Subject: Bedside unit for our keyhole surgery robot

Hello,

We need a bedside unit for hospitals: a wheeled cart with one robot arm and a wristed needle holder, driven from our surgeon's console. Several stand around one operating table. We expect to take 160 a year. This is a premium product: safety and precision come before cost.

The cart must stand within 420 × 420 mm and weigh no more than 125 kg. One person must be able to roll it over 10 mm sills. Parked, it must neither creep nor tip with the arm stretched out, and staff must be able to free it without power.

The tip must reach 1.25 m from the cart's middle in any direction, with at least 300 mm of powered height adjustment. Payload is 2 kg, or 20 N at the tip in any direction. Free play at the tip should stay under 1 mm. The instrument must pivot about the incision, with nothing fastened to the port.

The instrument's shaft may be at most 7.5 mm thick, with at least 290 mm of working length. Its tip must pitch 75° each way, and the instrument must roll through one and a half turns. Nurses change instruments during surgery without breaking the sterile barrier. Instruments are flushed with a Luer syringe (ISO 80369-7) and steamed at 134 °C. The instrument must be electrically insulated from the arm.

Our console supplies 48 V, at most 10 A per unit, and a CAN bus through a keyed 8-pole M16 push-pull connector. Each unit must pass both on to the next. If the supply fails, the unit must work on for an hour. In an emergency stop every axis must hold its position.

The unit must comply with IEC 60601-1. Please propose a design.

Regards,
Surgical robotics programme

The designer's answer:

**What the arm's length does to everything else**

The hardest case is the arm stretched out level, with 20 N at the tip. From shoulder to tip it measures 405 + 443 + 603 = 1,451 mm, so the payload alone puts 29 Nm on the shoulder. For the arm's own weight I assume 12 kg centred 0.5 m out, or 59 Nm, until it can be weighed. That makes 88 Nm.

**Standing still on a small square**

1. **A lowered foot, not braked castors.** With 75 mm swivel castors as far out as a 420 mm square allows, the wheels can trail inward to about 121 mm from the middle. The other 88 kg of a unit taken at a cautious 100 kg then resists with 104 Nm against 79 Nm of tipping, a margin of 1.3. A rubber-edged foot stands at 190 mm: 164 Nm against 69 Nm, or 2.4. It takes the cart's weight off the wheels, so nothing can roll.

2. **One self-locking jack, four guide posts.** The wheels hang 3 mm clear when parked. A 15 mm stroke sets them down and lifts the foot 12 mm. The jack is rated 2 kN; 113 kg weighs 1.1 kN. A knob at the back turns it by hand at 2 mm a turn, so two turns free the cart.

3. **Weight low down.** The chassis is a 40 mm steel plate, 330 mm square. It carries the mast, battery and boards, and is most of the ballast; the foot's 20 mm steel plate is the rest.

**Height without wobble**

4. **A ball screw and two rails.** The stroke is 350 mm. At 1,200 N and 5 mm lead the screw needs 1200 × 0.005 / (2π × 0.9) = 1.06 Nm, against the motor's 1.2 Nm. A sliding screw at 35 % efficiency would need 2.7 Nm, over the motor's 2 Nm peak. The ball screw runs back under load, so the motor has a brake.

5. **A spacer between the screw's bearings.** The M12 nut at 10 Nm clamps with 10 / (0.2 × 0.012) = 4.2 kN. The spacer carries this between the inner rings, at about 55 MPa on its faces, and keeps it off the balls.

**Eight axes, and a pivot held by software**

6. **A serial arm.** A linkage that fixes the pivot mechanically needs bars alongside the instrument and further joints to bring its centre to the port. That takes room between neighbouring carts. Eight rotary joints can hold the pivot by control and still choose where the elbow goes.

7. **Strain-wave cartridges for the first five joints.** A planetary gear with 3 arcminutes of play at the shoulder would move the tip 1.3 mm. Each cartridge has a frameless motor, a 100:1 gear, a brake, two encoder scales and a spoked steel flexure with a strain gauge, so the controller can sense load at the port.

| Joints | Motor × 100 | Rated | Brake × 100 |
|---|---|---|---|
| Base, shoulder | 125 Nm | 80 Nm | 120 Nm |
| Upper roll, elbow | 54 Nm | 40 Nm | 60 Nm |
| Forearm roll | 20 Nm | 14 Nm | 25 Nm |

   The gap between motor and rating covers gear losses. At the elbow the payload takes 20 × 1.046 = 21 Nm.

8. **Link frames inside, shells outside.** Yokes and plates are 7075; tubes are 6061. The upper tube, 88 mm outside and 70 mm inside, sees about 2 MPa at 88 Nm. Its wall is set by the six M3 threads in its end.

**Two wrist motors behind the wrist**

9. **Pitch is driven across the yaw joint.** A 25 × 95 mm motor cannot lie across a 68 mm hand. In line, it would lengthen the lever from 603 to 698 mm, and 20 N would use all 14 Nm. Both motors therefore sit in the forearm. Yaw runs through a bevel pair, 448:1 in all. Pitch runs through bevel, idler and worm, 908:1. At 60 mNm these give 27 and 54 Nm before losses, for 14 Nm rated.

10. **Steel cheeks carry the hand.** With the hand bent square, a side force puts about 200 N on each cheek, 40 mm from its foot. On a 6 × 20 mm section that is about 20 MPa.

**Crossing the sterile barrier**

11. **Three sliding fins.** Screws of 1 mm lead move them ±4.5 mm at 150 N. Closed plastic cups carry the motion through the drape insert and insulate the instrument. A wedge seats the head, and two latches release it.

12. **Tendons to the tip.** On a 3.0 mm radius, 4.5 mm gives a nominal 86° of pitch. The tungsten ropes break at 330 N.

**Power and cables**

13. Two contactors in series cut the drives of arm, lift and floor jack; each contact of the stop key feeds one coil. Fed ahead of them, the jack would run on in a stop; behind them it halts, and its screw locks itself. A separate 24 V rail keeps logic and encoders alive. The bus, 3 mm thick, runs through the hollow joints. A flat cable crosses the wrist and a slip ring the instrument roll.

**Making 160 a year**

- Mast, column and column cover: sawn aluminium extrusions. Rail and block seats are milled in one set-up per piece.
- Cartridge housings, hubs and shafts: turned, then drilled or milled. There are 800 cartridges a year in three sizes.
- Yokes, shoulder and forearm plates, carrier and roll body: milled.
- Arm shells: laser-sintered PA12, painted. This needs no tools and allows clips and screw bosses inside.
- Body shells and skirt: vacuum-formed ABS. The body's sides have 1.3° of draft.
- Handles: sand-cast A356 with 1.5° of draft.
- Top shells and bumper bands: injection-moulded.
- Instrument head, lid, latches and drape parts: sintered PA12, sealed and unpainted; the drape sheet is laser-cut stainless steel.
- Jaws: metal injection moulded 420 stainless.
- Bought: gear sets, motors, brakes, bearings, bevel gears, worm wheel, rails, ball screw, jack, battery, contactors, slip ring.

**Assembly and service**

1. Fit guide bushes and jack to the chassis, then mast, posts, rails, pedestal, castors and foot.
2. Build the lift drive aside and lower it in; add nut bridge, column and top stop.
3. Fit battery, contactors, boards, deck, handles and covers.
4. Fit the column head, then each cartridge and link outward, threading the bus before its contacts enter their housings.
5. Build the wrist aside, setting the worm with its threaded bushes. Plug it in and slide it onto the forearm.
6. Add fin drives, drape parts and instrument.

For service, the bumper bands pull off to uncover the body's screws.

**Check against the brief**

| Target | Verdict |
|---|---|
| 420 × 420 mm | Met: 380 × 380 |
| 125 kg | Met: specified at 113 kg, the estimated sum of the pieces; the tipping sums take only 100 kg |
| 10 mm sills | Not met by the cart alone, only with ramps; whether these will do is still to be asked of the buyer. The foot clears the sills by 2 mm; the push that 75 mm wheels need is to be tested, but from standing it comes to about 510 N, too much for one person. Castors of 100 mm would still need about four fifths of that, and 125 mm ones cannot swivel within the foot, so each unit comes with two ramps, 10 mm high and 200 mm long, for the two sides of the sill. The front wheels trail to 86 mm from the middle, so a push at the handles, 0.79 m up, rocks the cart forward onto its foot at 1,108 × 0.086 / 0.79 = 121 N. Climbing 1 in 20 takes 1,108 × 0.134 × 0.05 / (0.22 − 0.79 × 0.05) = 41 N plus the wheels' drag; 1 in 10 would take 105 N, too near to that |
| No creep or tipping when parked | To be tested; worked margin 2.4 with the 20 N straight down, about 2.0 with it pulling outward and down at full lift |
| Release without power | Hand knob, two turns; the torque on its 32 mm grip is to be tested |
| Reach 1.25 m | Met: 1.43 m in the worst direction |
| Height 300 mm | Met: 350 mm |
| 20 N at the tip | Not met everywhere as a continuous load (below) |
| Play under 1 mm | Not met in pitch as drawn: about 1.6 mm (below). Yaw is at risk; both are to be tested once the wrist's bearings are changed |
| Pivot at the incision | To be tested in software |
| Shaft 7.5 mm, length 290 mm | Met: 6.8 and 327 mm |
| Pitch 75°, roll 1.5 turns | Pitch to be tested: its ropes stay on the round hub up to 75° (below); roll met: two turns |
| Instrument change, insulation | Not met: the drape has no film yet. How it joins the drape cap, and follows the cap's roll of a turn each way, is still to be worked out; change and insulation are then to be tested |
| Luer flushing | Not met: the lid has the 6 % cone, but the shaft ends blind at its tendon seal. A thin tube from port to seal must return the water along the shaft; how the head makes room for it beside the tendons' guide pins is still to be worked out |
| Steam at 134 °C | To be tested; sealed PA12 is the doubt |
| 48 V, 10 A | 400 / 48 = 8.3 A at the specified power; peaks and battery charging are to be tested |
| Passing supply and bus on | Partly met (below) |
| One hour without supply | 500 / 400 = 1.25 h nominal; to be tested |
| Holding in a stop | Not met at the instrument's roll. Seven arm joints and the lift have brakes; instrument roll and the fins have none. The roll motor must get a brake, which needs a longer hand, still to be worked out. The fins' screws should lock themselves, which is to be tested |
| IEC 60601-1 | To be tested |
| Cost | Not costed |

Trade-offs, and what they leave open:

- At 1.25 m the shoulder needs about 77 of its 80 Nm. That rests on the assumed 12 kg, so it isn't shown until the arm is weighed; a heavier arm needs a stronger shoulder cartridge. At full level stretch it needs 88 Nm, which only its 157 Nm peak covers, so the controller must limit the time spent there.
- With the instrument level, 20 N takes 12.1 of the wrist's 14 Nm. The remaining 1.9 Nm is probably less than the hand's own weight needs, so this is a short-time load within the 18 Nm peak. The wrist's gears must be rated for load and weight together, at the longer lever that the roll brake brings, which may thicken it. The forearm's roll, also rated 14 Nm, takes the same load with the hand bent square, and must be rated likewise.
- The instrument's shaft is slender. 20 N sideways at the tip bends it by 20 × 327³ / (3 × 193,000 × 69) = 17.5 mm, at about 320 MPa. Annealed stainless steel yields at 210 to 240 MPa, so the tube must be cold-drawn, with a yield point well above the load's stress. Even then the full side load can be held but not placed precisely; the buyer must say whether that is enough.
- In pitch, the worm's 0.01 mm of play gives 0.44 mm at the tip, and the spur pair's 0.08 mm adds about 0.34 mm, before the gearmotor's own play. The yaw journals have 0.04 mm of play in bushes 60 mm apart, which adds 0.04 × 603 / 30 = 0.80 mm and makes 1.58 mm. Preloaded bearings must replace these bushes, and the pitch gearmotor's play must then stay below about 0.6°. The yaw gearmotor's play is divided only by 2.8, so it must stay below about 0.19°.
- With the hand pitched square, its shells leave only 10° of yaw. The forearm's roll then swings the instrument sideways.
- Full tip pitch uses 2.6 mm of the jaw fins' 4.5 mm in one direction.
- The tip's ropes run in a groove round the hub, to anchors 75° past the pivot. With anchors 2.8 mm straight past it, the pulled rope's end would leave the hub beyond about 45°. From 75° to the nominal 86° it still does, so the ropes' tension there is in doubt, and the controller must end the pitch at 75°.
- The link sockets carry 15 A, so two chained units at full power (16.7 A) exceed them. The console must limit the load. Each link inlet has a 15 A current limiter; the batteries may cover short peaks, but the controller keeps 400 Wh in them for the hour without supply. Each unit's tool board also closes its CAN pair with 120 ohms, so on one common pair chained units would put more than two terminators. A CAN bridge on the power board therefore parts each arm from the chain and closes the arm's near end; the chain itself is closed only in the console and, by a plug in the free link socket, at the last unit.
- On its castors the cart can rock 7° to 12°, depending on how they trail, before the foot's rim touches the floor. The controller lifts the foot only with the arm folded and the column down; a label beside the hand knob, which bypasses it, calls for a second person to steady the cart if the arm is out.
- On the control board the relay's socket has three poles and the brake key's two; with equal ones, their plugs might be swapped.

The model that follows doesn't have these yet: the preloaded yaw bearings, the flushing tube, the drape's film, the roll motor's brake with its longer hand, and the wrist gears and forearm roll rated for it. All of them hold up its release, and so does the console's load limit. The two ramps are bought, and not modelled.

design.py (build123d, millimetres) builds the pieces and their assembly, and ends with product, the parts list, where each made piece names the folder of its shop programs. Its other words: bodies: what moves as one, the first standing still; joins: how the copies of a body hold; joints: a tree, each at 0 in the pose drawn; stops: copies that meet at the end of a range; couples: gears, screws, belts and cables; cables: drawn only; order: each copy with the way it comes from, and how far; show: about six seconds of the product at work; yearly: how many are made in a year; spec: the ratings, loads, sizes and flows of such a product; drives: what moves each axis; tools: tool points with their payload. Part 1 of 5:

FILE: design.py
"""Bedside unit of a modular surgical robot: braked cart, lift, eight-axis arm and a wristed needle holder."""

import math
from bisect import bisect
from contextlib import contextmanager
from functools import cache, wraps
from itertools import accumulate
from types import SimpleNamespace

from build123d import *


def grid_of(us, vs):
    return [(u, v) for u in us for v in vs]


# ---- Skeleton. Each link's frame has z along the link and y along its pitch axis.
FOOTPRINT = 380
BASE_Y, RING_Z = -40, 865  # base axis, and top of the status ring with the column down
SHOULDER_X, SHOULDER_Z = -15, 143
TUBE_X, J3_Z = 19, 283  # upper-arm roll axis and seam, from the shoulder
ELBOW_X, ELBOW_Z = 44, 117  # elbow, from that seam
FOREARM_X, J5_Z = -45, 174  # forearm roll axis and seam, from the elbow
WRIST_Z = 267  # wrist centre, from that seam
J8_Z, NOSE_Z, TIP_Z = 113, 276, 603  # roll seam, instrument nose and tip, from the wrist centre
TIP_PITCH_Z, JAW_Z = 584, 592
SHOULDER_ANGLE, ELBOW_ANGLE, WRIST_ANGLE, TOOL_ANGLE = -43, 98, 81.3, 105
LIFT_STROKE, SKIRT_STROKE, FIN_STROKE = 350, 15, 4.5

BASE = Pos(0, BASE_Y, RING_Z)
SHOULDER = BASE * Pos(SHOULDER_X, 0, SHOULDER_Z)
UPPER = SHOULDER * Rot(0, SHOULDER_ANGLE, 0)
ROLL3 = UPPER * Pos(TUBE_X, 0, J3_Z)
ELBOW = ROLL3 * Pos(ELBOW_X, 0, ELBOW_Z)
FORE = ELBOW * Rot(0, ELBOW_ANGLE, 0)
WRIST = FORE * Pos(FOREARM_X, 0, J5_Z + WRIST_Z)
HAND = WRIST * Rot(0, WRIST_ANGLE, 0)
TOOL = HAND * Rot(0, 0, TOOL_ANGLE)

# ---- Skin of the arm. Rows are (z, x0, x1, y0, y1, fullness toward -y, fullness toward +y, y of the widest line); profiles are (radius, z).
WALL, SEAM, ARM_CLIP = 2.5, 0.15, (18, 1.6)
SHOULDER_R, SHOULDER_Y, SHOULDER_CAP = 59.5, (-76, -38, -37, 77), 104  # drum: upper arm's part, then the turret's
ELBOW_R, ELBOW_Y, ELBOW_CAP = 47.5, (-62, 17, 18, 62), 79
SCOOP_R = 100
TURRET_ROWS = [(0.6, -62.5, 62.5, -62.5, 62.5), (20, -59, 59, -60, 60), (45, -55.5, 54.5, -58, 58),
               (90, -53, 49, -56, 56), (118, -53, 45, -55, 55), (143, -53, 41, -54, 54)]
UPPER_ROWS = [(0, -57, 57, -72, 52, 5, 2, -42), (28, -51, 62, -72, 52, 4.5, 2, -40), (60, -40, 68, -70, 52, 3.2, 2, -30),
              (92, -33, 72, -66, 52, 2.3, 2, -6), (130, -32, 70.5, -59, 51, 2.1, 2, -2),
              (180, -31, 69, -52, 50, 2, 2, 0), (235, -30, 68, -49, 49, 2, 2, 0), (J3_Z - 0.4, -29.5, 67.5, -48.5, 48.5, 2, 2, 0)]
UPPER_DOME, UPPER_DOME_R = 72, 90  # the tube's end above the turret
ELBOW_ROWS = [(0.4, -48.5, 48.5, -48.5, 48.5), (35, -50.5, 48.5, -50, 50), (70, -53, 48, -52, 52), (102, -56, 47, -54, 54), (ELBOW_Z, -57.5, 46, -55, 55)]
FORE_ROWS = [(2, -97.5, 4, -51, 59, 2, 2.8, 0), (17, -96, 4, -50, 58.5, 2, 2.8, 0), (46, -92.5, 2.5, -47, 56, 2, 2.6, 0),
             (76, -89, -1.5, -43.5, 51, 2, 2.3, 0), (115, -85, -5, -40, 42.5, 2, 2, 0),
             (J5_Z - 0.4, -81.5, -8.5, -36.5, 36.5, 2, 2, 0)]
END_DOME_R = 115
FOREARM_R, GRIP_Z = 36.5, (-211, -102)  # from the wrist centre
UPPER_BAND, WRIST_BAND = (264, 16, 81), (-80, 18, 76)  # z, width, half angle
EAR_R, EAR_Y, VISOR_R = 22, (24.5, 36), 35
HAND_PROFILE = [(33.2, -2), (34, 30), (34.2, 62), (34.2, 85), (33, J8_Z - 0.4)]
TOOL_R = ((33, J8_Z + 0.4), (31.3, 146), (29.8, 178), (26.5, 250))
BUTTON_Z, BUTTON, THROAT_R = 83, (30, 17), 45.5
SHAFT_D = 6.8

# ---- Skin of the cart. Rows are (z, half width).
FOOT_H, COVER_WALL, TAPE = 30, 4, 0.1
SKIRT_ROWS = [(26.1, 187, 8), (32, 186.5, 8), (48, 183, 30), (62, 180, 52), (112, 175, 52)]  # z, half width, corner radius
BODY_ROWS = [(102, 186), (125, 185.5), (220, 176), (340, 167), (470, 163), (590, 166), (672, 172), (756, 182)]
BODY_FULL, BODY_TOP, COLLAR_Z, TOP_WALL = 6.5, 650, 756, 3
SIDE_DRAFT, EDGE_DRAFT, CAST_DRAFT = 1.3, 0.6, 1.5  # degrees
BAND_Z, BAND_GAP = (605, 672), 48
COLLAR_ROWS = [(COLLAR_Z, 183), (790, 188.5), (803, 183), (809, 160), (815, 128)]
COLUMN_HALF, COLUMN_R, COLUMN_Z = 126, 34, (355, 826)  # at full lift the cover still reaches below the cradle's notch
NOTCH_HALF, NOTCH_Z, COLLAR_END = 38, 722, 55
CAP_ROWS = [(826, -126, 126, -126, 126, 7.5), (832, -124, 124, -125, 124, 7.5), (837, -114, 114, -122, 116, 6.5),
            (842, -88, 88, -118, 62, 3.4), (847, -74, 74, -113, 36, 2.2), (853, -70, 70, -110, 30, 2)]
CAP_ROOM = [(828, 119, -110, 120, 36), (832.5, 112, -109, 113, 40), (835.5, 94, -108, 96, 44)]  # z, half width, from, to, corner radius

# ---- Joint cartridges, by the size of their strain-wave gear; depths count back from the output face
def cartridge(size, **s):
    s = SimpleNamespace(size=size, **s)
    s.retainer = 1 + s.mount[0]
    s.roller_front = s.retainer + s.mount[0]
    s.roller_back = s.roller_front + s.roller[2]
    s.shoulder = s.roller[1] - 5  # bore of the faces that hold the roller bearing's outer ring
    s.flexure_back = s.roller_back + s.flexure
    s.spline_back = s.flexure_back + s.cup[1]
    s.spline_front = s.spline_back - s.spline[1]
    s.seat = s.spline_front + 2.5  # the face that the link carries
    s.rear_bearing = s.spline_back + s.bearing[2] + 2 + s.stator[2]
    s.motor_back = s.rear_bearing + s.bearing[2] + 1.5
    s.brake_back = s.motor_back + BRAKE_LENGTH
    s.board = s.motor_back + BOARD_SPACER
    s.lead_r = (s.stator[0] + s.stator[1]) / 4
    s.flat = (s.bearing[0] - 1) / 2 - FLAT  # on both ends of the rotor's shaft
    return s


BRAKE_LENGTH, BOARD_SPACER, BOARD_T = 11, 16, 1.6
FLAT, TIGHT, BOND = 0.5, 0.01, 0.04  # depth of a shaft's driving flat; a bearing's interference in its seat; play for retaining compound
NIP = 0.03  # on each ring of a roller bearing: the retainer's spigot and the hub's shoulder are faced to suit its measured width
LARGE_BOARD, SMALL_BOARD = (68, 60, 14), (49.6, 43.5, 8)  # outside, screw circle, centre hole
SMALL_PLUG_R, SMALL_PLUGS = 18.5, {"Bus in": 90, "Bus out": 210, "Motor": 330}  # angles of the sockets on top of a small board; they open inward
SENSOR_PLUGS = {"Encoder": 330, "Joint": 90, "Gauge": 194, "Lights": 226}  # under a gearmotor's board; they open outward
TRACKS, TRACK_WIDTH = {LARGE_BOARD: (11, 16), SMALL_BOARD: (7, 11.25)}, 3  # radii at which a board reads the joint's scale and the motor's
# roller and bearing: bore, outside, width. Screws: size, circle, count or length.
# cup: diameter, length, boss, bore. stator: outside, bore, length. grams: motor, brake, roller bearing
JOINT_25 = cartridge(25, d=110, roller=(80, 96, 8), mount=(4, 103, 8, 50), pilot=24, link=(5, 69), dowel=(4, 22), flexure=6,
                     flexure_screw=(4, 16), window=(26.5, 9, 21), cup=(63.5, 28, 40, 20), cup_screw=(5, 30, 8, 8),
                     spline=(85, 9), tie=(4, 77, 55), stator=(69, 47, 22), magnet=32, bearing=(25, 37, 7), bearing_name="6805",
                     tube=(16, 13), brake=(52, 44), pcb=LARGE_BOARD, motor_nm=1.25, motor_peak=3.8, brake_nm=1.2, grams=(340, 105, 90))
JOINT_20 = cartridge(20, d=88, roller=(60, 76, 8), mount=(3, 82, 6, 40), pilot=20, link=(4, 51), dowel=(3, 17), flexure=5,
                     flexure_screw=(3, 16), window=(20.5, 7, 16), cup=(50.6, 24, 32, 16), cup_screw=(4, 24, 8, 8),
                     spline=(70, 8), tie=(3, 62, 45), stator=(50, 33, 16), magnet=22, bearing=(17, 26, 5), bearing_name="6803",
                     tube=(12, 10), brake=(48, 41), pcb=LARGE_BOARD, motor_nm=0.54, motor_peak=1.7, brake_nm=0.6, grams=(135, 100, 80))
JOINT_14 = cartridge(14, d=64, roller=(40, 51, 5), mount=(3, 57.5, 6, 35), pilot=14, link=(3, 31.5), dowel=(2.5, 10.5),
                     flexure=4, flexure_screw=(3, 12), window=(14, 4, 10), cup=(35.6, 19, 22, 11), cup_screw=(3, 17, 8, 6),
                     spline=(50, 6), tie=(2.5, 44, 40), stator=(38, 24, 14), magnet=16, bearing=(12, 21, 5), bearing_name="6801",
                     tube=(8, 6), brake=(37, 31.5), pcb=SMALL_BOARD, motor_nm=0.2, motor_peak=0.6, brake_nm=0.25, grams=(70, 55, 25))
J2_FACE, J4_FACE = -42, 38  # y of the output faces
LEAD_ANGLE = 210  # where the motor's leads leave a cartridge

# ---- Link frames
TURRET_FOOT, ELBOW_FOOT = (39, 40, 10), (34.5, 29, 8)  # half length, half width, thickness
TURRET_RIBS, ELBOW_RIBS = (12.5, 18.5, 30), (30.7, ELBOW_FOOT[0], 24)  # they stand across the yokes' webs: from x, to x, half depth
UPPER_TUBE_Z, UPPER_PAD, UPPER_DOWELS = 96, grid_of((-10, 10), (105, 129)), (103, 131)
FORE_TUBE_Z, FORE_PAD, FORE_DOWELS, FORE_PAD_Y = 54, grid_of((-8, 8), (62, 80)), (60, 82), 34
SHOULDER_PLATE_Y, SHOULDER_STEPS = -60, ((84, -56), (112, -52))  # the outer face, and where it steps in under the shell: z, y
FORE_PLATE_Y, FORE_STEP = 48, (68, 44)
HUB_GRIP = {25: 10, 20: 6}  # what is left of a plate under the hub's screws
TURRET_LUGS, UPPER_LUGS = (49, (22.5, 112.5, 157.5)), (37, (0, 180, 240))  # shell screws: radius, angles
ELBOW_LUGS, FORE_LUGS = (37.6, (60, 0, 300)), (29, (0, 240, 300))
WRIST_TUBE, WRIST_TUBE_BORE = (60, 56.5, 2 - WRIST_Z, -58), 56  # outside, seats, ends
TUBE_SCREW_Z = (9 - WRIST_Z, -63)
SHELL_SCREW_ANGLES, WRIST_SHELL_SCREWS, BAND_PORT_Z = (-14, 14), ((-63, 12), (-36, 10)), -187  # the wrist shell's screws: z, length

# ---- Wrist, about its centre: x is the yaw axis, y the pitch axis
MOTOR_X, WRIST_MOTOR, BULKHEAD_Z = 15, (25, 95, 20), (-78, -40)  # motor: diameter, length, screw circle
NEEDLE, NEEDLE_Z, DRIVE_PIN_Z = (10, 14, 10), (-66, -50), -72.5  # HK1010 needle bearings, and the pin through the motor's shaft
CHEEK_X, CHEEK_FOOT_X, CHEEK_JOG, CHEEK_HALF = (27, 33), (25, 31), (-28, -22), 10
YAW_JOURNAL, YAW_BOSS, YAW_FLATS, YAW_FACE = 7.97, 15.97, 13, 26.45
BEVEL_M, BEVEL_TEETH, BEVEL_SHIFT, BEVEL_FACE, BEVEL_HUB, IDLER_HUB = 1.5, (10, 28), 0.35, 7, 25, 21
WORM_M, WORM_D, WORM_TEETH, WORM_WHEEL = 1.25, 10, 22, (31.2, 9, 17, 10)  # the wheel's outside, face, hub and length
WORM_Z = (WORM_D + WORM_M * WORM_TEETH) / 2
WORM_HALF, WORM_JOURNAL, WORM_BUSH_X, WORM_BUSH_THREAD = 8.7, 5.97, (13.2, 15.9), (14, 0.5)
LAPPED = 0.01  # backlash of the bevel pairs and the worm, which are lapped in together: under 0.5 at the instrument's tip
SPUR_M, SPUR_TEETH, SPUR_X = 0.8, (17, 30), (16, 19.2)  # on the worm, and on the idler; the teeth are cut thin, and run 0.05 under their pitch distance
CARRIER_X, CARRIER_Y, CARRIER_Z, CARRIER_HUB = 15.9, 10.5, (-8, 27.25), (12, 18)  # the hubs' radius and end
PITCH_BEARING, PITCH_SPACER, KEY = (12, 21, 5), 14.5, (4, 10, 2.5, 1.8)  # DIN 6885 key: width, length, depth in shaft and hub
FORK_Y, FORK_SCREWS, PITCH_FLATS, FLAT_SLOT_Z = (26, 30), (75, 91), 9, -12.2
ROLL_BODY_Z, ROLL_M, ROLL_TEETH, ROLL_GEAR_Z = (66, 99, 104), 0.5, (20, 60), (105, 109)
PINION_HUB, SPINDLE_BORE, SLIP_RING_Z = (8, 113), 6.6, (58, 76)  # the hub's diameter and end
ROLL_MOTOR_X = -ROLL_M * sum(ROLL_TEETH) / 2
TOOL_BOARD = (42, 30, 17, 3.5)  # width, length, screws to each side and from the end
ROLL_PLUGS = {"Bus in": (6.8, 1.5), "Bus out": (-6.8, 1.5), "Gauge 1": (-10, 15), "Keys": (0, 15), "Gauge 2": (10, 15)}  # all open toward the wrist
ROLL_PLUGS_UNDER, FIN_PLUG_V, FIN_BUS_V = {"Motor": (-6.5, 0.8), "Read head": (7, 0.8)}, 22.5, 8

# ---- Fin drives and instrument, along the shaft: the instrument goes on from -x
DRIVE_Z, FIN_X, FIN_Y = 114, 8, (-13.2, 0, 13.2)
DRIVE_FLOOR, MOTOR_WALL, SLIDER_Z, FIN_Z = (15, 17.5), (168, 172), (176.5, 201), (195, 198)
DRIVE_BACK, RIB_HALF, TONGUE_HALF, TONGUE_Z, SLIDER_X = 22, 10, 14, (214, 240), 1
TONGUE_POCKET, WEDGE, WEDGE_TAPER = (11.5, 10.5, 10), (9.6, 8.6, 8), 5  # half width, half length, x of the floor; degrees
INSERT_X, SHEET_X, COUPLER = (-2.4, -0.8), (0.2, 0.7), (4.2, 2.8, 5.9, 12.5)  # half width and half length of the coupler's cup, then of its flange
FIN_FOOT_Z, FIN_HALF, FIN_TIP_X, ADJUSTER = (192, 210), (2, 3.1), 3.1, (10, 7)  # half width of blade and foot; the adjuster's length, and how far it is in
FIN_CHAMFER = 0.9
HEAD_Z, HEAD_FLOOR, TENDON_X, SHELF_X = (178.3, 243), (-5.4, INSERT_X[0]), -7.7, (-12.7, -9.3)
LATCH_Z, LATCH_Y, LEG_Z, LEG_T, LATCH_HINGE_Z, BARB_X = (196, 232), 21, (214.5, 229.5), 2.6, (203, 214), 2.2
LATCH_TRAVEL = 2.8  # room behind a latch's leg, into which it is pressed to let go
SHAFT_Z, SHAFT_BORE = (253, 573), 5.2
PULLEY_R, PULLEYS = 3, [(FIN_Y[0] + 3, 183.5), (3, 183.5), (FIN_Y[2] - 3, 183.5), (-7, 234), (7, 234), (FIN_Y[0] + 3, 226), (FIN_Y[2] - 3, 226)]
GUIDE_PINS = [(-5.9, 239.5), (-2.5, 250.5)]  # x, z: they lead the tendons from the head's floor into the shaft
TIP_HUB_R, TIP_HUB, TIP_ANCHOR, ANCHOR_Z = 2.78, (1, 3.4), 75, 2.2  # half width of the tip link's hub and where it ends; tendons' holes past each pivot: degrees round the hub, and along the jaw
HUB_RIM_R, HUB_GROOVE, JAW_GROOVE_X = 3.05, 0.5, 0.76
TIP_PULLEY, TIP_PULLEY_Y, TIP_GUIDE_Z = (3.8, 3, 0.6), (1.35, 2), TIP_PITCH_Z - 4.2  # outside, groove, width; their planes on each side
CLEVIS_SLOT, CLEVIS_SPIGOT = (2.35, 575), (4.4, 6)  # half width and floor; bore and length

# ---- Cables' diameters
BUS, THIN_BUS, LEAD, RIBBON, TENDON = 3, 2, 0.6, 0.4, 0.45

# ---- Inside the cart
PLATE_Z, CHASSIS_Z, CHASSIS_HALF = (6, 26), (103, 143), 165
CASTORS, CASTOR_D = grid_of((-110, 110), (-110, 110)), 75
GUIDES, JACK, JACK_TOP, RELEASE_Z = [(-60, 0), (60, 0), (0, -122), (0, 122)], (0, 20), 188, 177
POSTS, POST_D, DECK_Z, DECK_PORT = grid_of((-130, 130), (-130, 130)), 25, (624, 636), (0, 147)
MAST_Y, MAST_TOP, MAST_PORTS = (60, 108), 770, grid_of((-59, 59), (71, 97))
MILLED = 2  # what the mill takes off the lift's seats, on chassis, mast and column
SEAT_Z = CHASSIS_Z[1] - MILLED
RAIL_X, RAIL_Z, RAIL_PITCH, BLOCK_Z, BLOCK_LENGTH = 40, (190, 770), 60, (239, 381), 78
BOX_HALF, BOX_Z, BOX_PORT = 70, (190, 790.5), 61
HEAD_PLATE_Z, COVER_SCREWS = (790.5, 806.5), grid_of((-67, 67), (-36, 36))
SCREW_Y, PEDESTAL_TOP, BRIDGE_Z, SCREW_TOP = -58, 262, (345, 365), 735
HANDLE_POSTS = [(148, -30), (148, 30), (30, 148)]
COLUMN_WALL, COVER_PLATE_T, COVER_EDGE_Y = 3, 6, (-70, 70)
SHELL_SCREWS_X, STUDS_X, STUDS_Z, STUD_D = (-45, 45), (-110, 0, 110), (614, 664), 3  # the band's studs go into the body shell and the top shell
MAGNETS_X, MAGNET_Z = (-28, 28), 136
POCKET, REAR_TUB, SOCKET_PANEL = (84, 172, 312), (62, 135, 350), (62, 190, 350)  # cable pocket on the right side, the tub behind and its upper part: half width, from, to
SOCKETS = [(x, z) for z in (292, 248) for x in (-18, 18)]
PANEL, PANEL_Z, SOUNDER = (100, 42, 112), (840, 842), (0, 58)
TRAY_X, TRAY_T, BATTERY = 83, 3, (-152, -82, -80, 80, 345)
CONTACTORS, CONTACTOR, EARTH_STUD = [(62, -134), (-62, -134)], (40, 40, 50), (84, 132)
POWER_BOARD, CONTROL_BOARD = (120, 110), (120, 70)
POWER_PLUGS = {"Link in": (50, 38), "Link out": (37, 38), "Battery": (48, -2), "Contactor 1": (8, 44), "Contactor 2": (-17, 44), "Arm": (-41, 44),
               "Stop": (-52, 28), "Control": (50, -17), "Lift": (-47, -35), "Jack": (22, -38)}
CONTROL_PLUGS = {"Power": (-20, -22), "Diathermy": (-10, 22), "Brake key": (40, 22)}

# ---- Modelling helpers
CUT, KEEP = Mode.SUBTRACT, Mode.INTERSECT
X, Y, Z = Vector(1, 0, 0), Vector(0, 1, 0), Vector(0, 0, 1)


def polar(r, angle, z=0):
    return (r * math.cos(math.radians(angle)), r * math.sin(math.radians(angle)), z)


def circle_of(pcd, count, start=0, z=0):
    return [polar(pcd / 2, start + k * 360 / count, z) for k in range(count)]


def at_height(points, z):
    return [(x, y, z) for x, y in points]


def about_y(radius, angles, x, y, z):
    return [(x + polar(radius, a)[0], y, z + polar(radius, a)[1]) for a in angles]


def rod(d, a, b):
    """A cylinder from point a to point b."""
    a, b = Vector(a), Vector(b)
    return Solid.make_cylinder(d / 2, (b - a).length, Plane(a, z_dir=b - a))


def disc(d, z0, z1, x=0, y=0):
    return rod(d, (x, y, z0), (x, y, z1))


def block(x0, x1, y0, y1, z0, z1):
    return Solid.make_box(abs(x1 - x0), abs(y1 - y0), abs(z1 - z0), Plane((min(x0, x1), min(y0, y1), min(z0, z1))))


def outline(points, plane=Plane.XY):
    """A sketch through corners (u, v) or (u, v, corner radius)."""
    face = Face(Wire.make_polygon([p[:2] for p in points]))
    for p in points:
        if len(p) > 2 and p[2]:
            face = face.fillet_2d(p[2], [min(face.vertices(), key=lambda v: math.hypot(v.X - p[0], v.Y - p[1]))])
    return plane * face


def oblong(u0, u1, v0, v1, r, plane=Plane.XY):
    return outline([(u0, v0, r), (u1, v0, r), (u1, v1, r), (u0, v1, r)], plane)


def prism(face, depth):
    return Solid.extrude(face, Vector(depth))


def section(*corners):
    """The half section of a turned piece, from corners (diameter, z) or (diameter, z, chamfer)."""
    points = []
    for before, p, after in zip((corners[-1], *corners), corners, (*corners[1:], corners[0])):
        here = Vector(p[0] / 2, p[1])
        if len(p) > 2:
            points += [here + (Vector(q[0] / 2, q[1]) - here).normalized() * p[2] for q in (before, after)]
        else:
            points.append(here)
    return outline([(p.X, p.Y) for p in points], Plane.XZ)


def ring(bore, d, z0, z1, edge=0):
    c = (edge,) if edge else ()
    return section((bore, z0, *c[:bool(bore)]), (d, z0, *c), (d, z1, *c), (bore, z1, *c[:bool(bore)]))


def spun(face):
    return Solid.revolve(face, 360, Axis.Z)


def superellipse(angle, n):
    c, s = math.cos(math.radians(angle)), math.sin(math.radians(angle))
    r = (abs(c) ** n + abs(s) ** n) ** (-1 / n)
    return r * c, r * s


def spaced(fine, count):
    """Evenly spaced points along a polyline, without its end."""
    run, points = [0, *accumulate((b - a).length for a, b in zip(fine, fine[1:]))], []
    for k in range(count):
        s = run[-1] * k / count
        i = bisect(run, s) - 1
        points.append(fine[i] + (fine[i + 1] - fine[i]) * ((s - run[i]) / (run[i + 1] - run[i])))
    return points


def oval(z, x0, x1, y0, y1, front=2, back=None, mid=None):
    """A closed outline at height z: fullness 2 is an ellipse, 7 nearly a square."""
    mid, points = (y0 + y1) / 2 if mid is None else mid, []
    for quarter in range(4):
        n, high = (back or front, y1 - mid) if quarter < 2 else (front, mid - y0)
        points += spaced([Vector((x0 + x1) / 2 + (x1 - x0) / 2 * u, mid + high * v, z) for u, v in (superellipse(90 * quarter + k, n) for k in range(91))], 8)
    return Wire([Edge.make_spline(points[3:] + points[:3], periodic=True, parameters=list(range(33)))])


def row_at(rows, z):
    """The row at height z, on curves that pass through the given rows and never overshoot them."""
    rates = [[(v - u) / (b[0] - a[0]) for u, v in zip(a, b)] for a, b in zip(rows, rows[1:])]
    slopes = [rates[0], *([2 * p * q / (p + q) if p * q > 0 else 0 for p, q in zip(a, b)] for a, b in zip(rates, rates[1:])), rates[-1]]
    k = min(max(bisect([r[0] for r in rows], z) - 1, 0), len(rows) - 2)
    h = rows[k + 1][0] - rows[k][0]
    t = (z - rows[k][0]) / h
    return [(1 + 2 * t) * (1 - t) ** 2 * a + t * (1 - t) ** 2 * h * p + t * t * (3 - 2 * t) * b + t * t * (t - 1) * h * q
            for a, b, p, q in zip(rows[k], rows[k + 1], slopes[k], slopes[k + 1])]


def body(rows, wall=0.0, span=None, count=10):
    """A smooth solid through the rows; with a wall, the room inside it, which runs past both ends."""
    z0, z1 = span or (rows[0][0] - bool(wall), rows[-1][0] + bool(wall))
    laid = [row_at(rows, z0 + (z1 - z0) * k / (count - 1)) for k in range(count)]
    return Solid.make_loft([oval(r[0], r[1] + wall, r[2] - wall, r[3] + wall, r[4] - wall, *r[5:]) for r in laid])


def square_rows(rows, full=BODY_FULL):
    return [(z, -a, a, -a, a, full) for z, a in rows]


def drum(r, y0, y1, x, z, edge=(0, 0)):
    """A barrel about y, with its ends bevelled."""
    return Pos(x, 0, z) * Rot(-90, 0, 0) * Rot(0, 0,
            200) * spun(section((0, y0), (2 * r, y0, edge[0]) if edge[0] else (2 * r, y0), (2 * r, y1, edge[1]) if edge[1] else (2 * r, y1), (0, y1)))


def ball(r, x, y, z):
    return Pos(x, y, z) * Rot(90, 0, 0) * Solid.make_sphere(r)


def one(shape):
    """The main solid of a boolean's result."""
    return max(shape.solids(), key=lambda s: s.volume)


# ---- Features. A piece keeps the list of its holes and its turned section for the machines.
PITCH = {2: 0.4, 2.5: 0.45, 3: 0.5, 4: 0.7, 5: 0.8, 6: 1, 8: 1.25, 12: 1.75}
CLEAR = {2: 2.4, 2.5: 2.9, 3: 3.4, 4: 4.5, 5: 5.5, 6: 6.6, 8: 9}
HEAD = {2: 3.8, 2.5: 4.5, 3: 5.5, 4: 7, 5: 8.5, 6: 10, 8: 13}  # ISO 4762
FEATURES = []


def piece(make):
    done = {}

    @wraps(make)
    def made(*size):
        if repr(size) not in done:
            FEATURES.clear()
            shape = done[repr(size)] = make(*size).part
            shape.features = list(FEATURES)
        return done[repr(size)]
    return made


def turn(face):
    """Revolves a half section about z."""
    FEATURES.append(SimpleNamespace(kind="turned", face=face))
    revolve(face, Axis.Z)


def hole_tool(h):
    d, end = h.d, h.depth + 0.01 * h.through
    corners = [(0, -h.above), (d, -h.above)]
    if h.bore:
        corners = [(0, -h.above), (h.bore[0], -h.above), (h.bore[0], h.bore[1]), (d, h.bore[1])]
    if h.sink:
        corners = [(0, -h.above), (h.sink, -h.above), *[(h.sink, 0)] * (h.above > 0), (d, (h.sink - d) / 2)]
    corners.append((d, end))
    if h.kind == "tapped" and not h.through:
        corners += [(d - h.pitch, end), (d - h.pitch, end := end + 2 * h.pitch)]
    return Plane(h.at, z_dir=h.way) * spun(section(*corners, (0, end)))


def holes(kind, d, points, way, depth, through=True, bore=None, sink=0, above=0, pitch=0):
    found = [SimpleNamespace(kind=kind, d=d, at=Vector(p), way=Vector(way(Vector(p)) if callable(way) else way).normalized(),
                             depth=depth, through=through, bore=bore, sink=sink, above=above, pitch=pitch) for p in points]
    FEATURES.extend(found)
    add([hole_tool(h) for h in found], mode=CUT)


def drilled(d, points, way, depth, **how):
    holes("drilled", d, points, way, depth, **how)


def reamed(d, points, way, depth, **how):
    holes("reamed", d, points, way, depth, **how)


def tapped(size, points, way, depth, through=False, pitch=0, **how):
    holes("tapped", size, points, way, depth, through, pitch=pitch or PITCH[size], **how)


def clearance(size, points, way, depth, sunk=0, **how):
    """Holes for cap screws, counterbored if the head is sunk."""
    drilled(CLEAR[size], points, way, depth, bore=(HEAD[size] + 0.5, sunk) if sunk else None, **how)


def countersunk(size, points, way, depth, **how):
    drilled(CLEAR[size], points, way, depth, sink=2.24 * size, **how)


def inward(p):
    return (-p.X, -p.Y, 0)


def flank(module, teeth, backlash, addendum=1.0, shift=0.0):
    """One flank of an involute tooth, as (radius, half angle) from root to tip."""
    r, involute = module * teeth / 2, lambda a: math.tan(a) - a
    base, root, tip = r * math.cos(math.radians(20)), r + (shift - 1.25) * module, r + (shift + addendum) * module
    half = (math.pi * module / 2 + 2 * shift * module * math.tan(math.radians(20)) - backlash) / (2 * r) + involute(math.radians(20))
    start = max(base, root)
    radii = [root] * (base > root + 0.02) + [start + (tip - start) * k / 4 for k in range(5)]
    return [(x, half - involute(math.acos(min(base / x, 1)))) for x in radii]


def gear(module, teeth, z, backlash=0.06):
    """The outline of a spur gear at height z, with a tooth on +x."""
    side, edges = flank(module, teeth, backlash), []
    for k in range(teeth):
        up, down, following = ([polar(r, 360 * n / teeth + way * math.degrees(a), z) for r, a in side] for n, way in ((k, -1), (k, 1), (k + 1, -1)))
        for points in (up, down):
            edges += [Edge.make_three_point_arc(*points[-5::2]), *[Edge.make_line(*points[:2]) for _ in points[5:]]]
        edges += [Edge.make_line(up[-1], down[-1]), Edge.make_line(down[0], following[0])]
    return Face(Wire(edges))


def bevel_teeth(teeth, mate):
    """Straight bevel teeth about z, apex at the origin, and the root cone's small and large end as (diameter, z)."""
    cone, reach, shift = math.atan2(teeth, mate), BEVEL_M * math.hypot(teeth, mate) / 2, math.copysign(BEVEL_SHIFT, mate - teeth)
    virtual, small = teeth / math.cos(cone), 1 - BEVEL_FACE / reach
    place = lambda h, t: Vector(reach * math.sin(cone) + h * math.cos(cone), t, reach * math.cos(cone) - h * math.sin(cone))
    side = [(r * math.cos(a) - BEVEL_M * virtual / 2, r * math.sin(a)) for r, a in flank(BEVEL_M, virtual, LAPPED / 2, 0.9, shift)]
    side = [(side[0][0] - 0.5, side[0][1]), *side[-5:]]
    corners = [place(h, -t) for h, t in side] + [place(h, t) for h, t in side[::-1]]
    tooth = Solid.make_loft([Wire.make_polygon([c * f for c in corners]) for f in (small, 1)], ruled=True)
    root = place((shift - 1.25) * BEVEL_M, 0)
    return [tooth.rotate(Axis.Z, 360 * k / teeth) for k in range(teeth)], *((2 * root.X * f, root.Z * f) for f in (small - 0.015, 1.015))

# ---- Skins: each link's outer body, or with a wall the room inside it
@cache
def turret_skin(w=0.0):
    y0, y1 = SHOULDER_Y[2:]
    scoop = drum(SCOOP_R + w, -90, y0 + w, SHOULDER_X, SHOULDER_Z)
    scoop = scoop.fillet(7 + w, scoop.edges().filter_by(GeomType.CIRCLE).sort_by(Axis.Y)[-1:])
    stem = body(TURRET_ROWS, w, count=7) - scoop
    return one(stem + drum(SHOULDER_R - w, y0 + w, y1 - w, SHOULDER_X, SHOULDER_Z, (0, 4 - w / 2)))


@cache
def upper_skin(w=0.0):
    y0, y1 = SHOULDER_Y[:2]
    r, centre = UPPER_DOME_R - w, UPPER_DOME + UPPER_DOME_R
    side = y1 - w
    rim, start = math.sqrt(r * r - side * side), math.degrees(math.asin(side / r))
    a, b, c = [(r * math.cos(math.radians(t)), 0, r * math.sin(math.radians(t))) for t in (start, 10, 45)]
    corners = [c, (260, 0, c[2]), (260, 0, side), a]
    face = Face(Wire([Edge.make_three_point_arc(a, b, c), *(Edge.make_line(p, q) for p, q in zip(corners, corners[1:]))]))
    face = face.fillet_2d(9 + w, [min(face.vertices(), key=lambda v: abs(v.X - rim) + abs(v.Z - side))])
    room = Pos(TUBE_X, 0, centre) * Rot(-90, 0, 0) * Rot(0, 0, 200) * Solid.revolve(face, 140, Axis.Z).rotate(Axis.Z, 180)
    return one(body(UPPER_ROWS, w, count=12) - room + drum(SHOULDER_R - w, y0 + w, side, 0, 0, (5 - w / 2, 0)))


@cache
def elbow_skin(w=0.0):
    y0, y1 = ELBOW_Y[:2]
    end = ball(END_DOME_R - w, 0, 0, ELBOW_Z - 2 - END_DOME_R) + disc(160, -5, 20)
    tube = (body(ELBOW_ROWS, w, count=6) & end) - drum(ELBOW_R + 1.5 + w, y1 - w, 80, ELBOW_X, ELBOW_Z)
    return one(tube + drum(ELBOW_R - w, y0 + w, y1 - w, ELBOW_X, ELBOW_Z, (5 - w / 2, 0)))


@cache
def forearm_skin(w=0.0):
    y2, y3 = ELBOW_Y[2:]
    end = ball(END_DOME_R - w, FOREARM_X, 0, 5 + END_DOME_R) + disc(160, 100, 190, FOREARM_X)
    tube = (body(FORE_ROWS, w, count=8) & end) - drum(ELBOW_R + 1.5 + w, -80, y2 + w, 0, 0)
    return one(tube + drum(ELBOW_R - w, y2 + w, y3 - w, 0, 0, (0, 5 - w / 2)))


@cache
def wrist_skin():
    """The forearm's end: a tube with a notch on each side for the ears, and a cheek above and below."""
    tube = Rot(0, 0, 30) * disc(2 * FOREARM_R, GRIP_Z[1] + SEAM, 17)
    cheeks = prism(outline([(-40, -120), (40, -120), (40, -27), (23, -27, 3), (23, -14), (15, 16, 13), (-15, 16, 13), (-23, -14), (-23, -27, 3), (-40, -27)],
                           Plane.YZ.offset(-40)), (80, 0, 0))
    notch = prism(oblong(-25.3, 25.3, -27, 40, 5, Plane.XZ.offset(-40)), (0, -80, 0))
    return one((tube & cheeks & (drum(37.4, -40, 40, 0, 0) + block(-40, 40, -40, 40, -120, 1))) - notch)


@cache
def visor_skin(w=0.0):
    barrel = drum(VISOR_R - w, -23.5 + w, 23.5 - w, 0, 0)
    return barrel.fillet(8 - w, barrel.edges().filter_by(GeomType.CIRCLE))


@cache
def hand_skin(w=0.0):
    """The roll housing, which narrows to two necks with a round ear on each."""
    wall = [Vector(r - w, 0, z) for r, z in HAND_PROFILE]
    wall[-1] += Z * bool(w)
    ends = [wall[-1], Z * wall[-1].Z, Z * -2, wall[0]]
    barrel = Rot(0, 0, 30) * spun(Face(Wire([Edge.make_spline(wall), *(Edge.make_line(p, q) for p, q in zip(ends, ends[1:]))])))
    neck, foot = 11.5 - w, 47 + w * 0.6
    side = prism(outline([(-neck, -1), (neck, -1), (neck, foot, 22 + w), (40, foot + 19.5), (40, 120), (-40, 120), (-40, foot + 19.5), (-neck, foot, 22 + w)],
                         Plane.XZ.offset(-40)), (0, -80, 0))
    inner = EAR_Y[0] + w * 0.5
    fork = (barrel & side) - drum(THROAT_R + w, -inner, inner, 0, 0)
    rim, top = EAR_R - w, EAR_Y[1] - w
    edges = [Edge.make_three_point_arc((rim, 0, top - 6), (rim / 2, 0, top - 1.4), (0, 0, top)),
             *Wire.make_polygon([(0, 0, top), (0, 0, inner), (rim, 0, inner), (rim, 0, top - 6)], close=False).edges()]
    ear = Rot(0, 0, 30) * spun(Face(Wire(edges)))
    return one(fork.fuse(Rot(90, 0, 0) * ear, Rot(-90, 0, 0) * ear))


def tool_r(z):
    (r0, z0), (r1, z1) = next(pair for pair in zip(TOOL_R, TOOL_R[1:]) if z <= pair[1][1])
    return r0 + (r1 - r0) * (z - z0) / (z1 - z0)


def head_skin():
    r, z = TOOL_R[-1]
    corners = [(9, 0, NOSE_Z), (0, 0, NOSE_Z), (0, 0, HEAD_Z[0]), (tool_r(HEAD_Z[0]), 0, HEAD_Z[0]), (r, 0, z)]
    return Rot(0, 0, 10) * spun(Face(Wire([Edge.make_three_point_arc((r, 0, z), (17, 0, 262), (11.5, 0, NOSE_Z - 3)),
                                           Edge.make_line((11.5, 0, NOSE_Z - 3), corners[0]), *Wire.make_polygon(corners, close=False).edges()])))


def cart_plan(z, w):
    """The body's outline at height z, moved in by w. Each half narrows from the seam, so that it leaves its tool."""
    a, draft = row_at(BODY_ROWS, z)[1], math.tan(math.radians(SIDE_DRAFT))
    fine = [Vector((a + 1.5) * u * (1 - draft * v), -a * v, z) for u, v in (superellipse(k, BODY_FULL) for k in range(181))]
    fine = [p + (after - before).normalized().cross(Z) * w for before, p, after in zip((fine[0], *fine), fine, (*fine[1:], fine[-1]))]
    ends = [Vector(p.X, 0, z) for p in (fine[0], fine[-1])]
    front = Edge.make_spline([ends[0], *spaced(fine, 20)[1:], ends[1]], parameters=list(range(21)))
    return Wire([front, front.rotate(Axis.Z, 180)])


@cache
def cart_skin(w):
    return Solid.make_loft([cart_plan(z, w) for z in range(70, 791, 60)])


def skirt_skin(w=0.0, past=0):
    """With a wall, the room inside; its corners are rounder where they slope, so that the wall stays even."""
    rows = [(z, a - w, r - w * share) for (z, a, r), share in zip(SKIRT_ROWS, (1, 0.5, 0.3, 0.68, 1))]
    rows[0], rows[-1] = ([v + (v - u) * past / abs(end[0] - inner[0]) for v, u in zip(end, inner)] for end, inner in (rows[:2], rows[:-3:-1]))
    return Solid.make_loft([oblong(-a, a, -a, a, r, Plane.XY.offset(z)).outer_wire() for z, a, r in rows], ruled=True)


def column_plan(w=0.0, z=0):
    """The column seen from above: a rounded square with a shallow groove in front, where the stowed instrument hangs."""
    a, g = COLUMN_HALF - w, NOTCH_HALF + w
    return outline([(-a, -a, COLUMN_R - w), (-g - 3, -a, 4), (-g + 8, -a + 11, 8), (g - 8, -a + 11, 8), (g + 3, -a, 4),
                    (a, -a, COLUMN_R - w), (a, a, COLUMN_R - w), (-a, a, COLUMN_R - w)], Plane.XY.offset(z))


@cache
def collar_skin():
    return Solid.make_loft([oval(*r) for r in square_rows(COLLAR_ROWS)], ruled=True)


def scoops(w):
    """The hollows under the two front handles; all their walls lean open toward the front."""
    hollow = block(-w, 200, w, -200, -w, 100)
    hollow = Pos(58, -56, 704) * Rot(1.2, 0, -1.2) * hollow.fillet(20 + w, hollow.edges())
    rows = [(z - w * lean, a - w * (1 - lean * lean / 2), r - w)
            for z, a, r, lean in ((696, 170, 58, 0.85), (708, 150, 50, 0.75), (720, 141, 46, 0.4), (740, 137, 44, 0.1), (815, 137, 44, 0))]
    core = Solid.make_loft([outline([(a + 3, 0), (-a - 3, 0), (2 - a, -a, r), (a - 2, -a, r)], Plane.XY.offset(z)).outer_wire()
                            for z, a, r in rows], ruled=True)
    hollow = one(hollow - core)
    return hollow, hollow.mirror(Plane.YZ)


@cache
def top_skin(w):
    return one((cart_skin(w) & block(-200, 200, -200, 0, BODY_TOP - 10, COLLAR_Z + 10)).cut(*scoops(w)))


def notch(w=0.0):
    return prism(oblong(-NOTCH_HALF - w, NOTCH_HALF + w, NOTCH_Z - w, 900, 16 + w, Plane.XZ.offset(100)), (0, -120, 0))


def waisted(plan):
    """An opening through the cast handle, which widens up and down from the parting; plan gives its outline, grown, at a height."""
    parting, draft = COLLAR_ROWS[1][0], math.tan(math.radians(CAST_DRAFT))
    return Solid.make_loft([plan(abs(z - parting) * draft, z).outer_wire() for z in (COLLAR_Z - 2, parting, COLLAR_ROWS[-1][0] + 2)], ruled=True)


def handle_pocket(side):
    """The opening behind a handle's bar."""
    corners = lambda g: [(62 - g, 136 - g, 14 + g), (136 - g, 136 - g, 43 - g), (136 - g, 52 - g, 14 + g),
                         (166 + g, 52 - g, 14 + g), (166 + g, 166 + g, 48 + g), (62 - g, 166 + g, 14 + g)]
    return waisted(lambda g, z: outline([(x, side * y, r) for x, y, r in corners(g)], Plane.XY.offset(z)))


@cache
def cap_skin():
    crown = Solid.make_loft([oval(*r) for r in CAP_ROWS])
    groove = prism(outline([(-NOTCH_HALF - 6, -130), (-NOTCH_HALF + 8, -COLUMN_HALF + 11, 8), (NOTCH_HALF - 8, -COLUMN_HALF + 11, 8), (NOTCH_HALF + 6, -130)],
                           Plane.XY.offset(820)), (0, 0, 40))
    return one(crown - groove)

# ---- Joint cartridge: pieces lie about z, with the output face at z = 0
def mount_circle(s, z):
    return circle_of(s.mount[1], s.mount[2], 0 if s.mount[2] == 8 else 30, z)


def link_circle(s, z):
    return circle_of(s.link[1], 6, 30, z)


def tie_circle(s, z):
    return circle_of(s.tie[1], 6, 0, z)


def cup_circle(s, z):
    return circle_of(s.cup_screw[1], s.cup_screw[2], 180 / s.cup_screw[2], z)


def spacer_circle(pcb, z):
    return circle_of(pcb[1], 3, 30, z)


def brake_circle(s, z):
    return circle_of(s.brake[1], 3, 0, z)


def flexure_sunk(s):
    return s.flexure_back - s.flexure_screw[1]


@piece
def make_gear_housing(s):
    bore, front = s.roller[1], s.roller_front - 1
    with BuildPart() as p:
        turn(section((bore, -front, 0.4), (s.d, -front, 0.4), (s.d, -s.seat, 0.4), (s.spline[0], -s.seat, 0.4),
                     (s.spline[0], -s.spline_front), (s.cup[0] + 2.5, -s.spline_front, 0.3),
                     (s.cup[0] + 2.5, -s.flexure_back - 1), (s.shoulder, -s.flexure_back - 1), (s.shoulder, -s.roller_back), (bore, -s.roller_back)))
        clearance(s.mount[0], mount_circle(s, -s.seat), Z, s.seat - front)
        tapped(s.tie[0], tie_circle(s, -s.spline_front), Z, s.tie[2] - s.motor_back + s.spline_front + 1)
    return p


@piece
def make_retainer(s):
    """Its spigot clamps the roller bearing's outer ring, and is relieved over the inner ring."""
    bore, flange, end = s.roller[0] + 7, s.roller_front - 1, s.roller_front + NIP
    blank = section((bore, -s.retainer, 0.3), (s.d, -s.retainer, 0.4), (s.d, -flange), (s.roller[1] - 0.05, -flange),
                    (s.roller[1] - 0.05, -end, 0.3), (bore, -end))
    with BuildPart() as p:
        turn((blank - ring(0, s.shoulder, -end, 0.5 - end)).face())
        clearance(s.mount[0], mount_circle(s, -s.retainer), -Z, flange - s.retainer)
    return p


@piece
def make_hub(s):
    d, back, relief = s.roller[0], s.roller_back + 1, s.link[1] - 2 * s.flexure_screw[0]
    with BuildPart() as p:
        turn(section((s.tube[0] + 0.05, 3, 0.3), (s.pilot - 0.03, 3, 0.5), (s.pilot - 0.03, 0), (d + 4, 0, 0.5),
                     (d + 4, -s.roller_front - NIP), (d + 0.01, -s.roller_front - NIP), (d + 0.01, -back, 0.4),
                     (relief, -back), (relief, 2.5 - back), (s.tube[0] + 0.05, 2.5 - back, 0.3)))
        clearance(s.flexure_screw[0], circle_of(s.link[1], 6), -Z, back, flexure_sunk(s))
        tapped(s.link[0], link_circle(s, 0), -Z, 2 * s.link[0] + 1.3)
        reamed(s.dowel[0] - 0.02, [(0, -s.dowel[1], 0)], -Z, back - 2.5)
    return p


@piece
def make_flexure(s):
    """Six spokes between the gear's boss and the hub's rim carry the torque past the gauges."""
    d, front, back, bore = s.roller[0], s.roller_back, s.flexure_back, s.tube[0] + 1
    with BuildPart() as p:
        turn(section((d + 0.04, -front, 0.3), (d + 4, -front), (d + 4, -back, 0.3), (s.cup[3] - 0.03, -back),
                     (s.cup[3] - 0.03, -back - 2, 0.3), (bore, -back - 2), (bore, -front - 1), (d + 0.04, -front - 1)))
        with BuildSketch(Plane.XY.offset(-back)):
            with PolarLocations(s.window[0], 6, 30):
                SlotOverall(s.window[2], s.window[1], rotation=90)
        extrude(amount=s.flexure - 1, mode=CUT)
        tapped(s.flexure_screw[0], circle_of(s.link[1], 6, 0, -back), Z, s.flexure - 1, True)
        tapped(s.cup_screw[0], cup_circle(s, -back), Z, s.flexure - 1, True)
    return p


@piece
def make_cable_tube(s):
    with BuildPart() as p:
        turn(ring(s.tube[1], s.tube[0], -s.brake_back - 3, 3))
        drilled(2.5, [(s.tube[0] / 2, 0, -s.roller_back - 0.2)], -X, (s.tube[0] - s.tube[1]) / 2 + 0.4)
    return p


@piece
def make_motor_housing(s):
    front, back, d, seat = s.spline_back, s.rear_bearing + 1, s.spline[0] - 0.5, s.spline_back + s.bearing[2]
    pilot, bore = s.tie[1] - 2 * s.tie[0] - 0.03, s.stator[0]
    with BuildPart() as p:
        turn(section((s.bearing[1] - 3, 1 - front), (pilot, 1 - front, 0.3), (pilot, -front),
                     (d, -front, 0.4), (d, -back, 0.4), (bore, -back, 0.4), (bore, -seat - 1),
                     (bore - 4, -seat - 1), (bore - 4, -seat), (s.bearing[1] - TIGHT, -seat, 0.4), (s.bearing[1] - TIGHT, -front), (s.bearing[1] - 3, -front)))
        clearance(s.tie[0], tie_circle(s, -back), Z, back - front)
    return p


@piece
def make_end_plate(s):
    front, back, d, seat = s.rear_bearing, s.motor_back, s.spline[0] - 0.5, s.rear_bearing + s.bearing[2]
    with BuildPart() as p:
        turn(section((s.bearing[1] - TIGHT, -front, 0.4), (s.stator[0] - 0.03, -front, 0.3), (s.stator[0] - 0.03, -front - 1), (d, -front - 1), (d, -back, 0.4),
                     (s.bearing[1] - 3, -back), (s.bearing[1] - 3, -seat), (s.bearing[1] - TIGHT, -seat)))
        clearance(s.tie[0], tie_circle(s, -back), Z, back - front - 1)
        tapped(2.5, brake_circle(s, -back), Z, back - front, True)
        tapped(2.5, spacer_circle(s.pcb, -back), Z, back - front, True)
        drilled(3.5, [polar(s.lead_r, LEAD_ANGLE, -back)], Z, back - front)
    return p


@piece
def make_rotor_shaft(s):
    b, front, rear, end, bore = s.bearing[0], s.spline_back + s.bearing[2], s.rear_bearing, s.brake_back + 0.3, s.tube[0] + 1
    with BuildPart() as p:
        turn(section((bore, -s.spline_front), (b - 1, -s.spline_front, 0.3), (b - 1, 1.5 - s.spline_back),
                     (b + 0.01, 1.5 - s.spline_back, 0.3), (b + 0.01, -front), (b + 2.6, -front), (b + 2.6, -front - 1),
                     (s.magnet - 0.05, -front - 1, 0.3), (s.magnet - 0.05, 1 - rear, 0.3), (b + 2.6, 1 - rear),
                     (b + 2.6, -rear), (b + 0.01, -rear), (b + 0.01, -s.motor_back - 0.5, 0.3),
                     (b - 1, -s.motor_back - 0.5), (b - 1, -end, 0.3), (bore, -end)))
        add([block(s.flat, b, -b, b, *span) for span in ((-s.spline_front, 1.5 - s.spline_back), (-s.motor_back - 0.5, -end))], mode=CUT)
    return p


@piece
def make_ring(bore, d, z0, z1):
    """A bought ring: bearing race, seal, stator, magnet or encoder scale."""
    with BuildPart() as p:
        turn(ring(bore, d, z0, z1))
    return p


def bore_flat(at, d, z0, z1):
    """What fills a bore of diameter d beside a shaft's flat, which lies at x = at."""
    return disc(d + 0.2, z0, z1) & block(at + 0.02, d, -d, d, z0, z1)


@piece
def make_wave_generator(s):
    bore, span = s.bearing[0] - 1 + BOND, (1.5 - s.spline_back, -s.spline_front)
    with BuildPart() as p:
        turn(ring(bore, s.cup[0] - 1.3, *span))
        add(bore_flat(s.flat, bore, *span))
    return p


@piece
def make_circular_spline(s):
    pilot = s.tie[1] - 2 * s.tie[0]
    with BuildPart() as p:
        turn(section((s.cup[0] + 0.2, -s.spline_front), (s.spline[0] - 0.03, -s.spline_front, 0.3), (s.spline[0] - 0.03, -s.spline_back, 0.3),
                     (pilot, -s.spline_back), (pilot, 1.2 - s.spline_back), (s.cup[0] + 0.2, 1.2 - s.spline_back)))
        clearance(s.tie[0], tie_circle(s, -s.spline_back), Z, s.spline[1])
    return p

@piece
def make_flexspline(s):
    (d, _, boss, bore), front, end = s.cup, s.flexure_back, s.spline_back - 1.5
    with BuildPart() as p:
        turn(section((bore, -front), (boss, -front), (boss, -front - 2.4), (d, -front - 2.4),
                     (d, -end), (d - 1.2, -end), (d - 1.2, -front - 3), (bore, -front - 3)))
        clearance(s.cup_screw[0], cup_circle(s, -front), -Z, 3)
    return p


@piece
def make_brake(s):
    b, front, back = s.bearing[0], s.motor_back, s.brake_back
    with BuildPart() as p:
        turn(section((s.brake[1] - 5, -front), (s.brake[0], -front), (s.brake[0], -back), (b + 4, -back), (b + 4, -front - 4), (s.brake[1] - 5, -front - 4)))
        clearance(2.5, brake_circle(s, -back), Z, BRAKE_LENGTH)
        add(Rot(0, 0, LEAD_ANGLE) * block(s.lead_r - 2, 40, -2, 2, -back, -front), mode=CUT)
    return p


@piece
def make_brake_disc(s):
    b, bore, front = s.bearing[0], s.bearing[0] - 1 + BOND, s.motor_back + 0.5
    with BuildPart() as p:
        turn(section((bore, -front), (s.brake[1] - 6, -front), (s.brake[1] - 6, -front - 3.3),
                     (b + 3, -front - 3.3), (b + 3, 2.5 - s.brake_back), (bore, 2.5 - s.brake_back)))
        add(bore_flat(s.flat, bore, 2.5 - s.brake_back, -front))
    return p


@piece
def make_motor_scale(s):
    b, z, track = s.bearing[0], s.brake_back, 2 * TRACKS[s.pcb][1]
    with BuildPart() as p:
        turn(section((b - 0.95, 2.5 - z), (b + 3, 2.5 - z), (b + 3, -z - 0.2), (track + TRACK_WIDTH, -z - 0.2),
                     (track + TRACK_WIDTH, -z - 3), (track - TRACK_WIDTH, -z - 3), (track - TRACK_WIDTH, -z - 0.7), (b - 0.95, -z - 0.7)))
    return p


@piece
def make_block(x, y, z):
    """A bought oblong part, standing on z = 0."""
    with BuildPart() as p:
        Box(x, y, z, align=(Align.CENTER, Align.CENTER, Align.MIN))
    return p


@piece
def make_round_board(d, circle, centre):
    with BuildPart() as p:
        turn(ring(centre, d, 0, BOARD_T))
        drilled(2.7, circle_of(circle, 3, 30), Z, BOARD_T)
    return p


# ---- Link frames
def link_holes(s, place, thickness, past=0, sunk=0):
    """Pilot, dowel hole and screw holes of the face that goes on a cartridge's hub."""
    way = (Rot(*place.orientation) * Pos(0, 0, -1)).position
    on = lambda points: [(place * Pos(q)).position for q in points]
    reamed(s.pilot, on([(0, 0, thickness + past)]), way, thickness + past)
    reamed(s.dowel[0] + 0.02, on([(0, -s.dowel[1], thickness)]), way, thickness)
    clearance(s.link[0], on(link_circle(s, thickness)), way, thickness, sunk)


def yoke(below, above, foot, web, ribs, window, centre, ys, lugs, lug_screw):
    """A foot on one cartridge's hub, with a ribbed web and an upright ring that carries the next cartridge."""
    (x, z), way = centre, Y if ys[1] > ys[0] else -Y
    thickness = abs(ys[1] - ys[0])
    add(ribs)
    add(block(-foot[0], foot[0], -foot[1], foot[1], 0, foot[2]))
    add(prism(outline(web, Plane.XZ.offset(-ys[0])), way * thickness))
    add(rod(above.d, (x, ys[0], z), (x, ys[1], z)))
    add(prism(oblong(*window, Plane.XZ.offset(foot[1])), Y * 2 * foot[1]), mode=CUT)
    add(rod(above.spline[0], (x, ys[0], z), (x, ys[1], z)), mode=CUT)
    tapped(above.mount[0], [(x + q[0], ys[0], z + q[1]) for q in mount_circle(above, 0)], way, thickness, True)
    tapped(lug_screw, about_y(*lugs, x, ys[0], z), way, thickness, True)
    link_holes(below, Location(), foot[2], 8)


TURRET_RING_Y, ELBOW_RING_Y = (J2_FACE + JOINT_25.seat, J2_FACE + JOINT_25.seat + 10), (J4_FACE - JOINT_20.seat, J4_FACE - JOINT_20.seat - 8)


def rib_block(corners, half_depth):
    return prism(outline(corners, Plane.XZ.offset(half_depth)), Y * 2 * half_depth)


@piece
def make_turret_yoke():
    (a, _, t), (inner, outer, depth) = TURRET_FOOT, TURRET_RIBS
    side = [(outer + 8, 1, 0), (outer + 8, t, 0), (outer, t, 7.1), (outer, 100, 0)]
    ribs = rib_block(side + [(-x, z, r) for x, z, r in side[::-1]], depth) - drum(JOINT_25.d / 2 + 1, -40, 40, SHOULDER_X, SHOULDER_Z)
    with BuildPart() as p:
        yoke(JOINT_25, JOINT_25, TURRET_FOOT, [(-a, 1), (a, 1), (a, 133), (-60, 133), (-56, 107), (-a, 88, 20)], ribs,
             (-inner, inner, t, 78, 7.1), (SHOULDER_X, SHOULDER_Z), TURRET_RING_Y, TURRET_LUGS, 3)
    return p


@piece
def make_elbow_yoke():
    (a, _, t), (inner, outer, depth) = ELBOW_FOOT, ELBOW_RIBS
    ribs = rib_block([(-outer, 1), (outer, 1), (outer, 80), (inner, 80), (inner, t, 5.1), (-inner, t, 5.1), (-inner, 80), (-outer, 80)], depth)
    ribs -= [drum(JOINT_20.d / 2 + 1, -40, 40, ELBOW_X, ELBOW_Z), drum(ELBOW_R + 5, 14, 40, ELBOW_X, ELBOW_Z)]  # the cartridge and the forearm's drum pass here
    with BuildPart() as p:
        yoke(JOINT_20, JOINT_20, ELBOW_FOOT, [(-a, 1), (a, 1), (a, 52, 30), (43.3, 72.45, 8.5), (54, 74.2), (30, 100), (0.1, 117),
                (0.15, 111, 12), (-a, 82)], ribs, (-14, 14, t, 56, 7.1), (ELBOW_X, ELBOW_Z), ELBOW_RING_Y, ELBOW_LUGS, 2.5)
    return p


J2_HUB, J4_HUB = Pos(0, J2_FACE, 0) * Rot(90, 0, 0), Pos(0, J4_FACE, 0) * Rot(-90, 0, 0)
UPPER_HEADS_Y, FORE_HEADS_Y = SHOULDER_STEPS[-1][1] + 6.2, FORE_STEP[1] - 5.2  # where the pads' screws bear


@piece
def make_shoulder_plate():
    """Its two dowels carry the shoulder's torque into the tube."""
    y, end, face, thin = SHOULDER_PLATE_Y, UPPER_PAD[-1][1] + 8, Plane.XZ.offset(-J2_FACE), SHOULDER_STEPS[-1][1]
    with BuildPart() as p:
        add(rod(86, (0, J2_FACE, 0), (0, y, 0)))
        add(prism(outline([(-20, 0), (42, 0), (42, 80, 30), (TUBE_X + 18, end, 6), (TUBE_X - 18, end, 6), (-4, 52, 30), (-20, 38)], face), (0, y - J2_FACE, 0)))
        add([block(-20, 50, y, to, z, end) for z, to in SHOULDER_STEPS], mode=CUT)
        link_holes(JOINT_25, J2_HUB, J2_FACE - y, sunk=J2_FACE - y - HUB_GRIP[25])
        clearance(6, [(TUBE_X + x, thin, z) for x, z in UPPER_PAD], Y, J2_FACE - thin, UPPER_HEADS_Y - thin, above=4)
        reamed(6.02, [(TUBE_X, thin, z) for z in UPPER_DOWELS], Y, J2_FACE - thin, above=4)
        tapped(3, about_y(*UPPER_LUGS, 0, y, 0), Y, 9.5)
    return p


@piece
def make_upper_tube():
    s, z0, pad = JOINT_20, UPPER_TUBE_Z, UPPER_PAD[-1][1] + 9
    z1 = J3_Z - s.seat
    with BuildPart() as p:
        turn(section((s.spline[0], z0, 2), (96, z0, 1), (96, pad), (s.d, pad + 8), (s.d, z1, 0.4), (s.spline[0], z1, 0.5)))
        add(block(-50, 50, J2_FACE, -50, z0, pad + 12), mode=CUT)
        tapped(s.mount[0], mount_circle(s, z1), -Z, 7)
        tapped(6, [(x, J2_FACE, z) for x, z in UPPER_PAD], Y, 10, True)
        reamed(5.98, [(0, J2_FACE, z) for z in UPPER_DOWELS], Y, 7.3)
        drilled(5, [(0, way * s.d / 2, 170) for way in (-1, 1)], inward, 9.2)  # leads of the light band
    return p
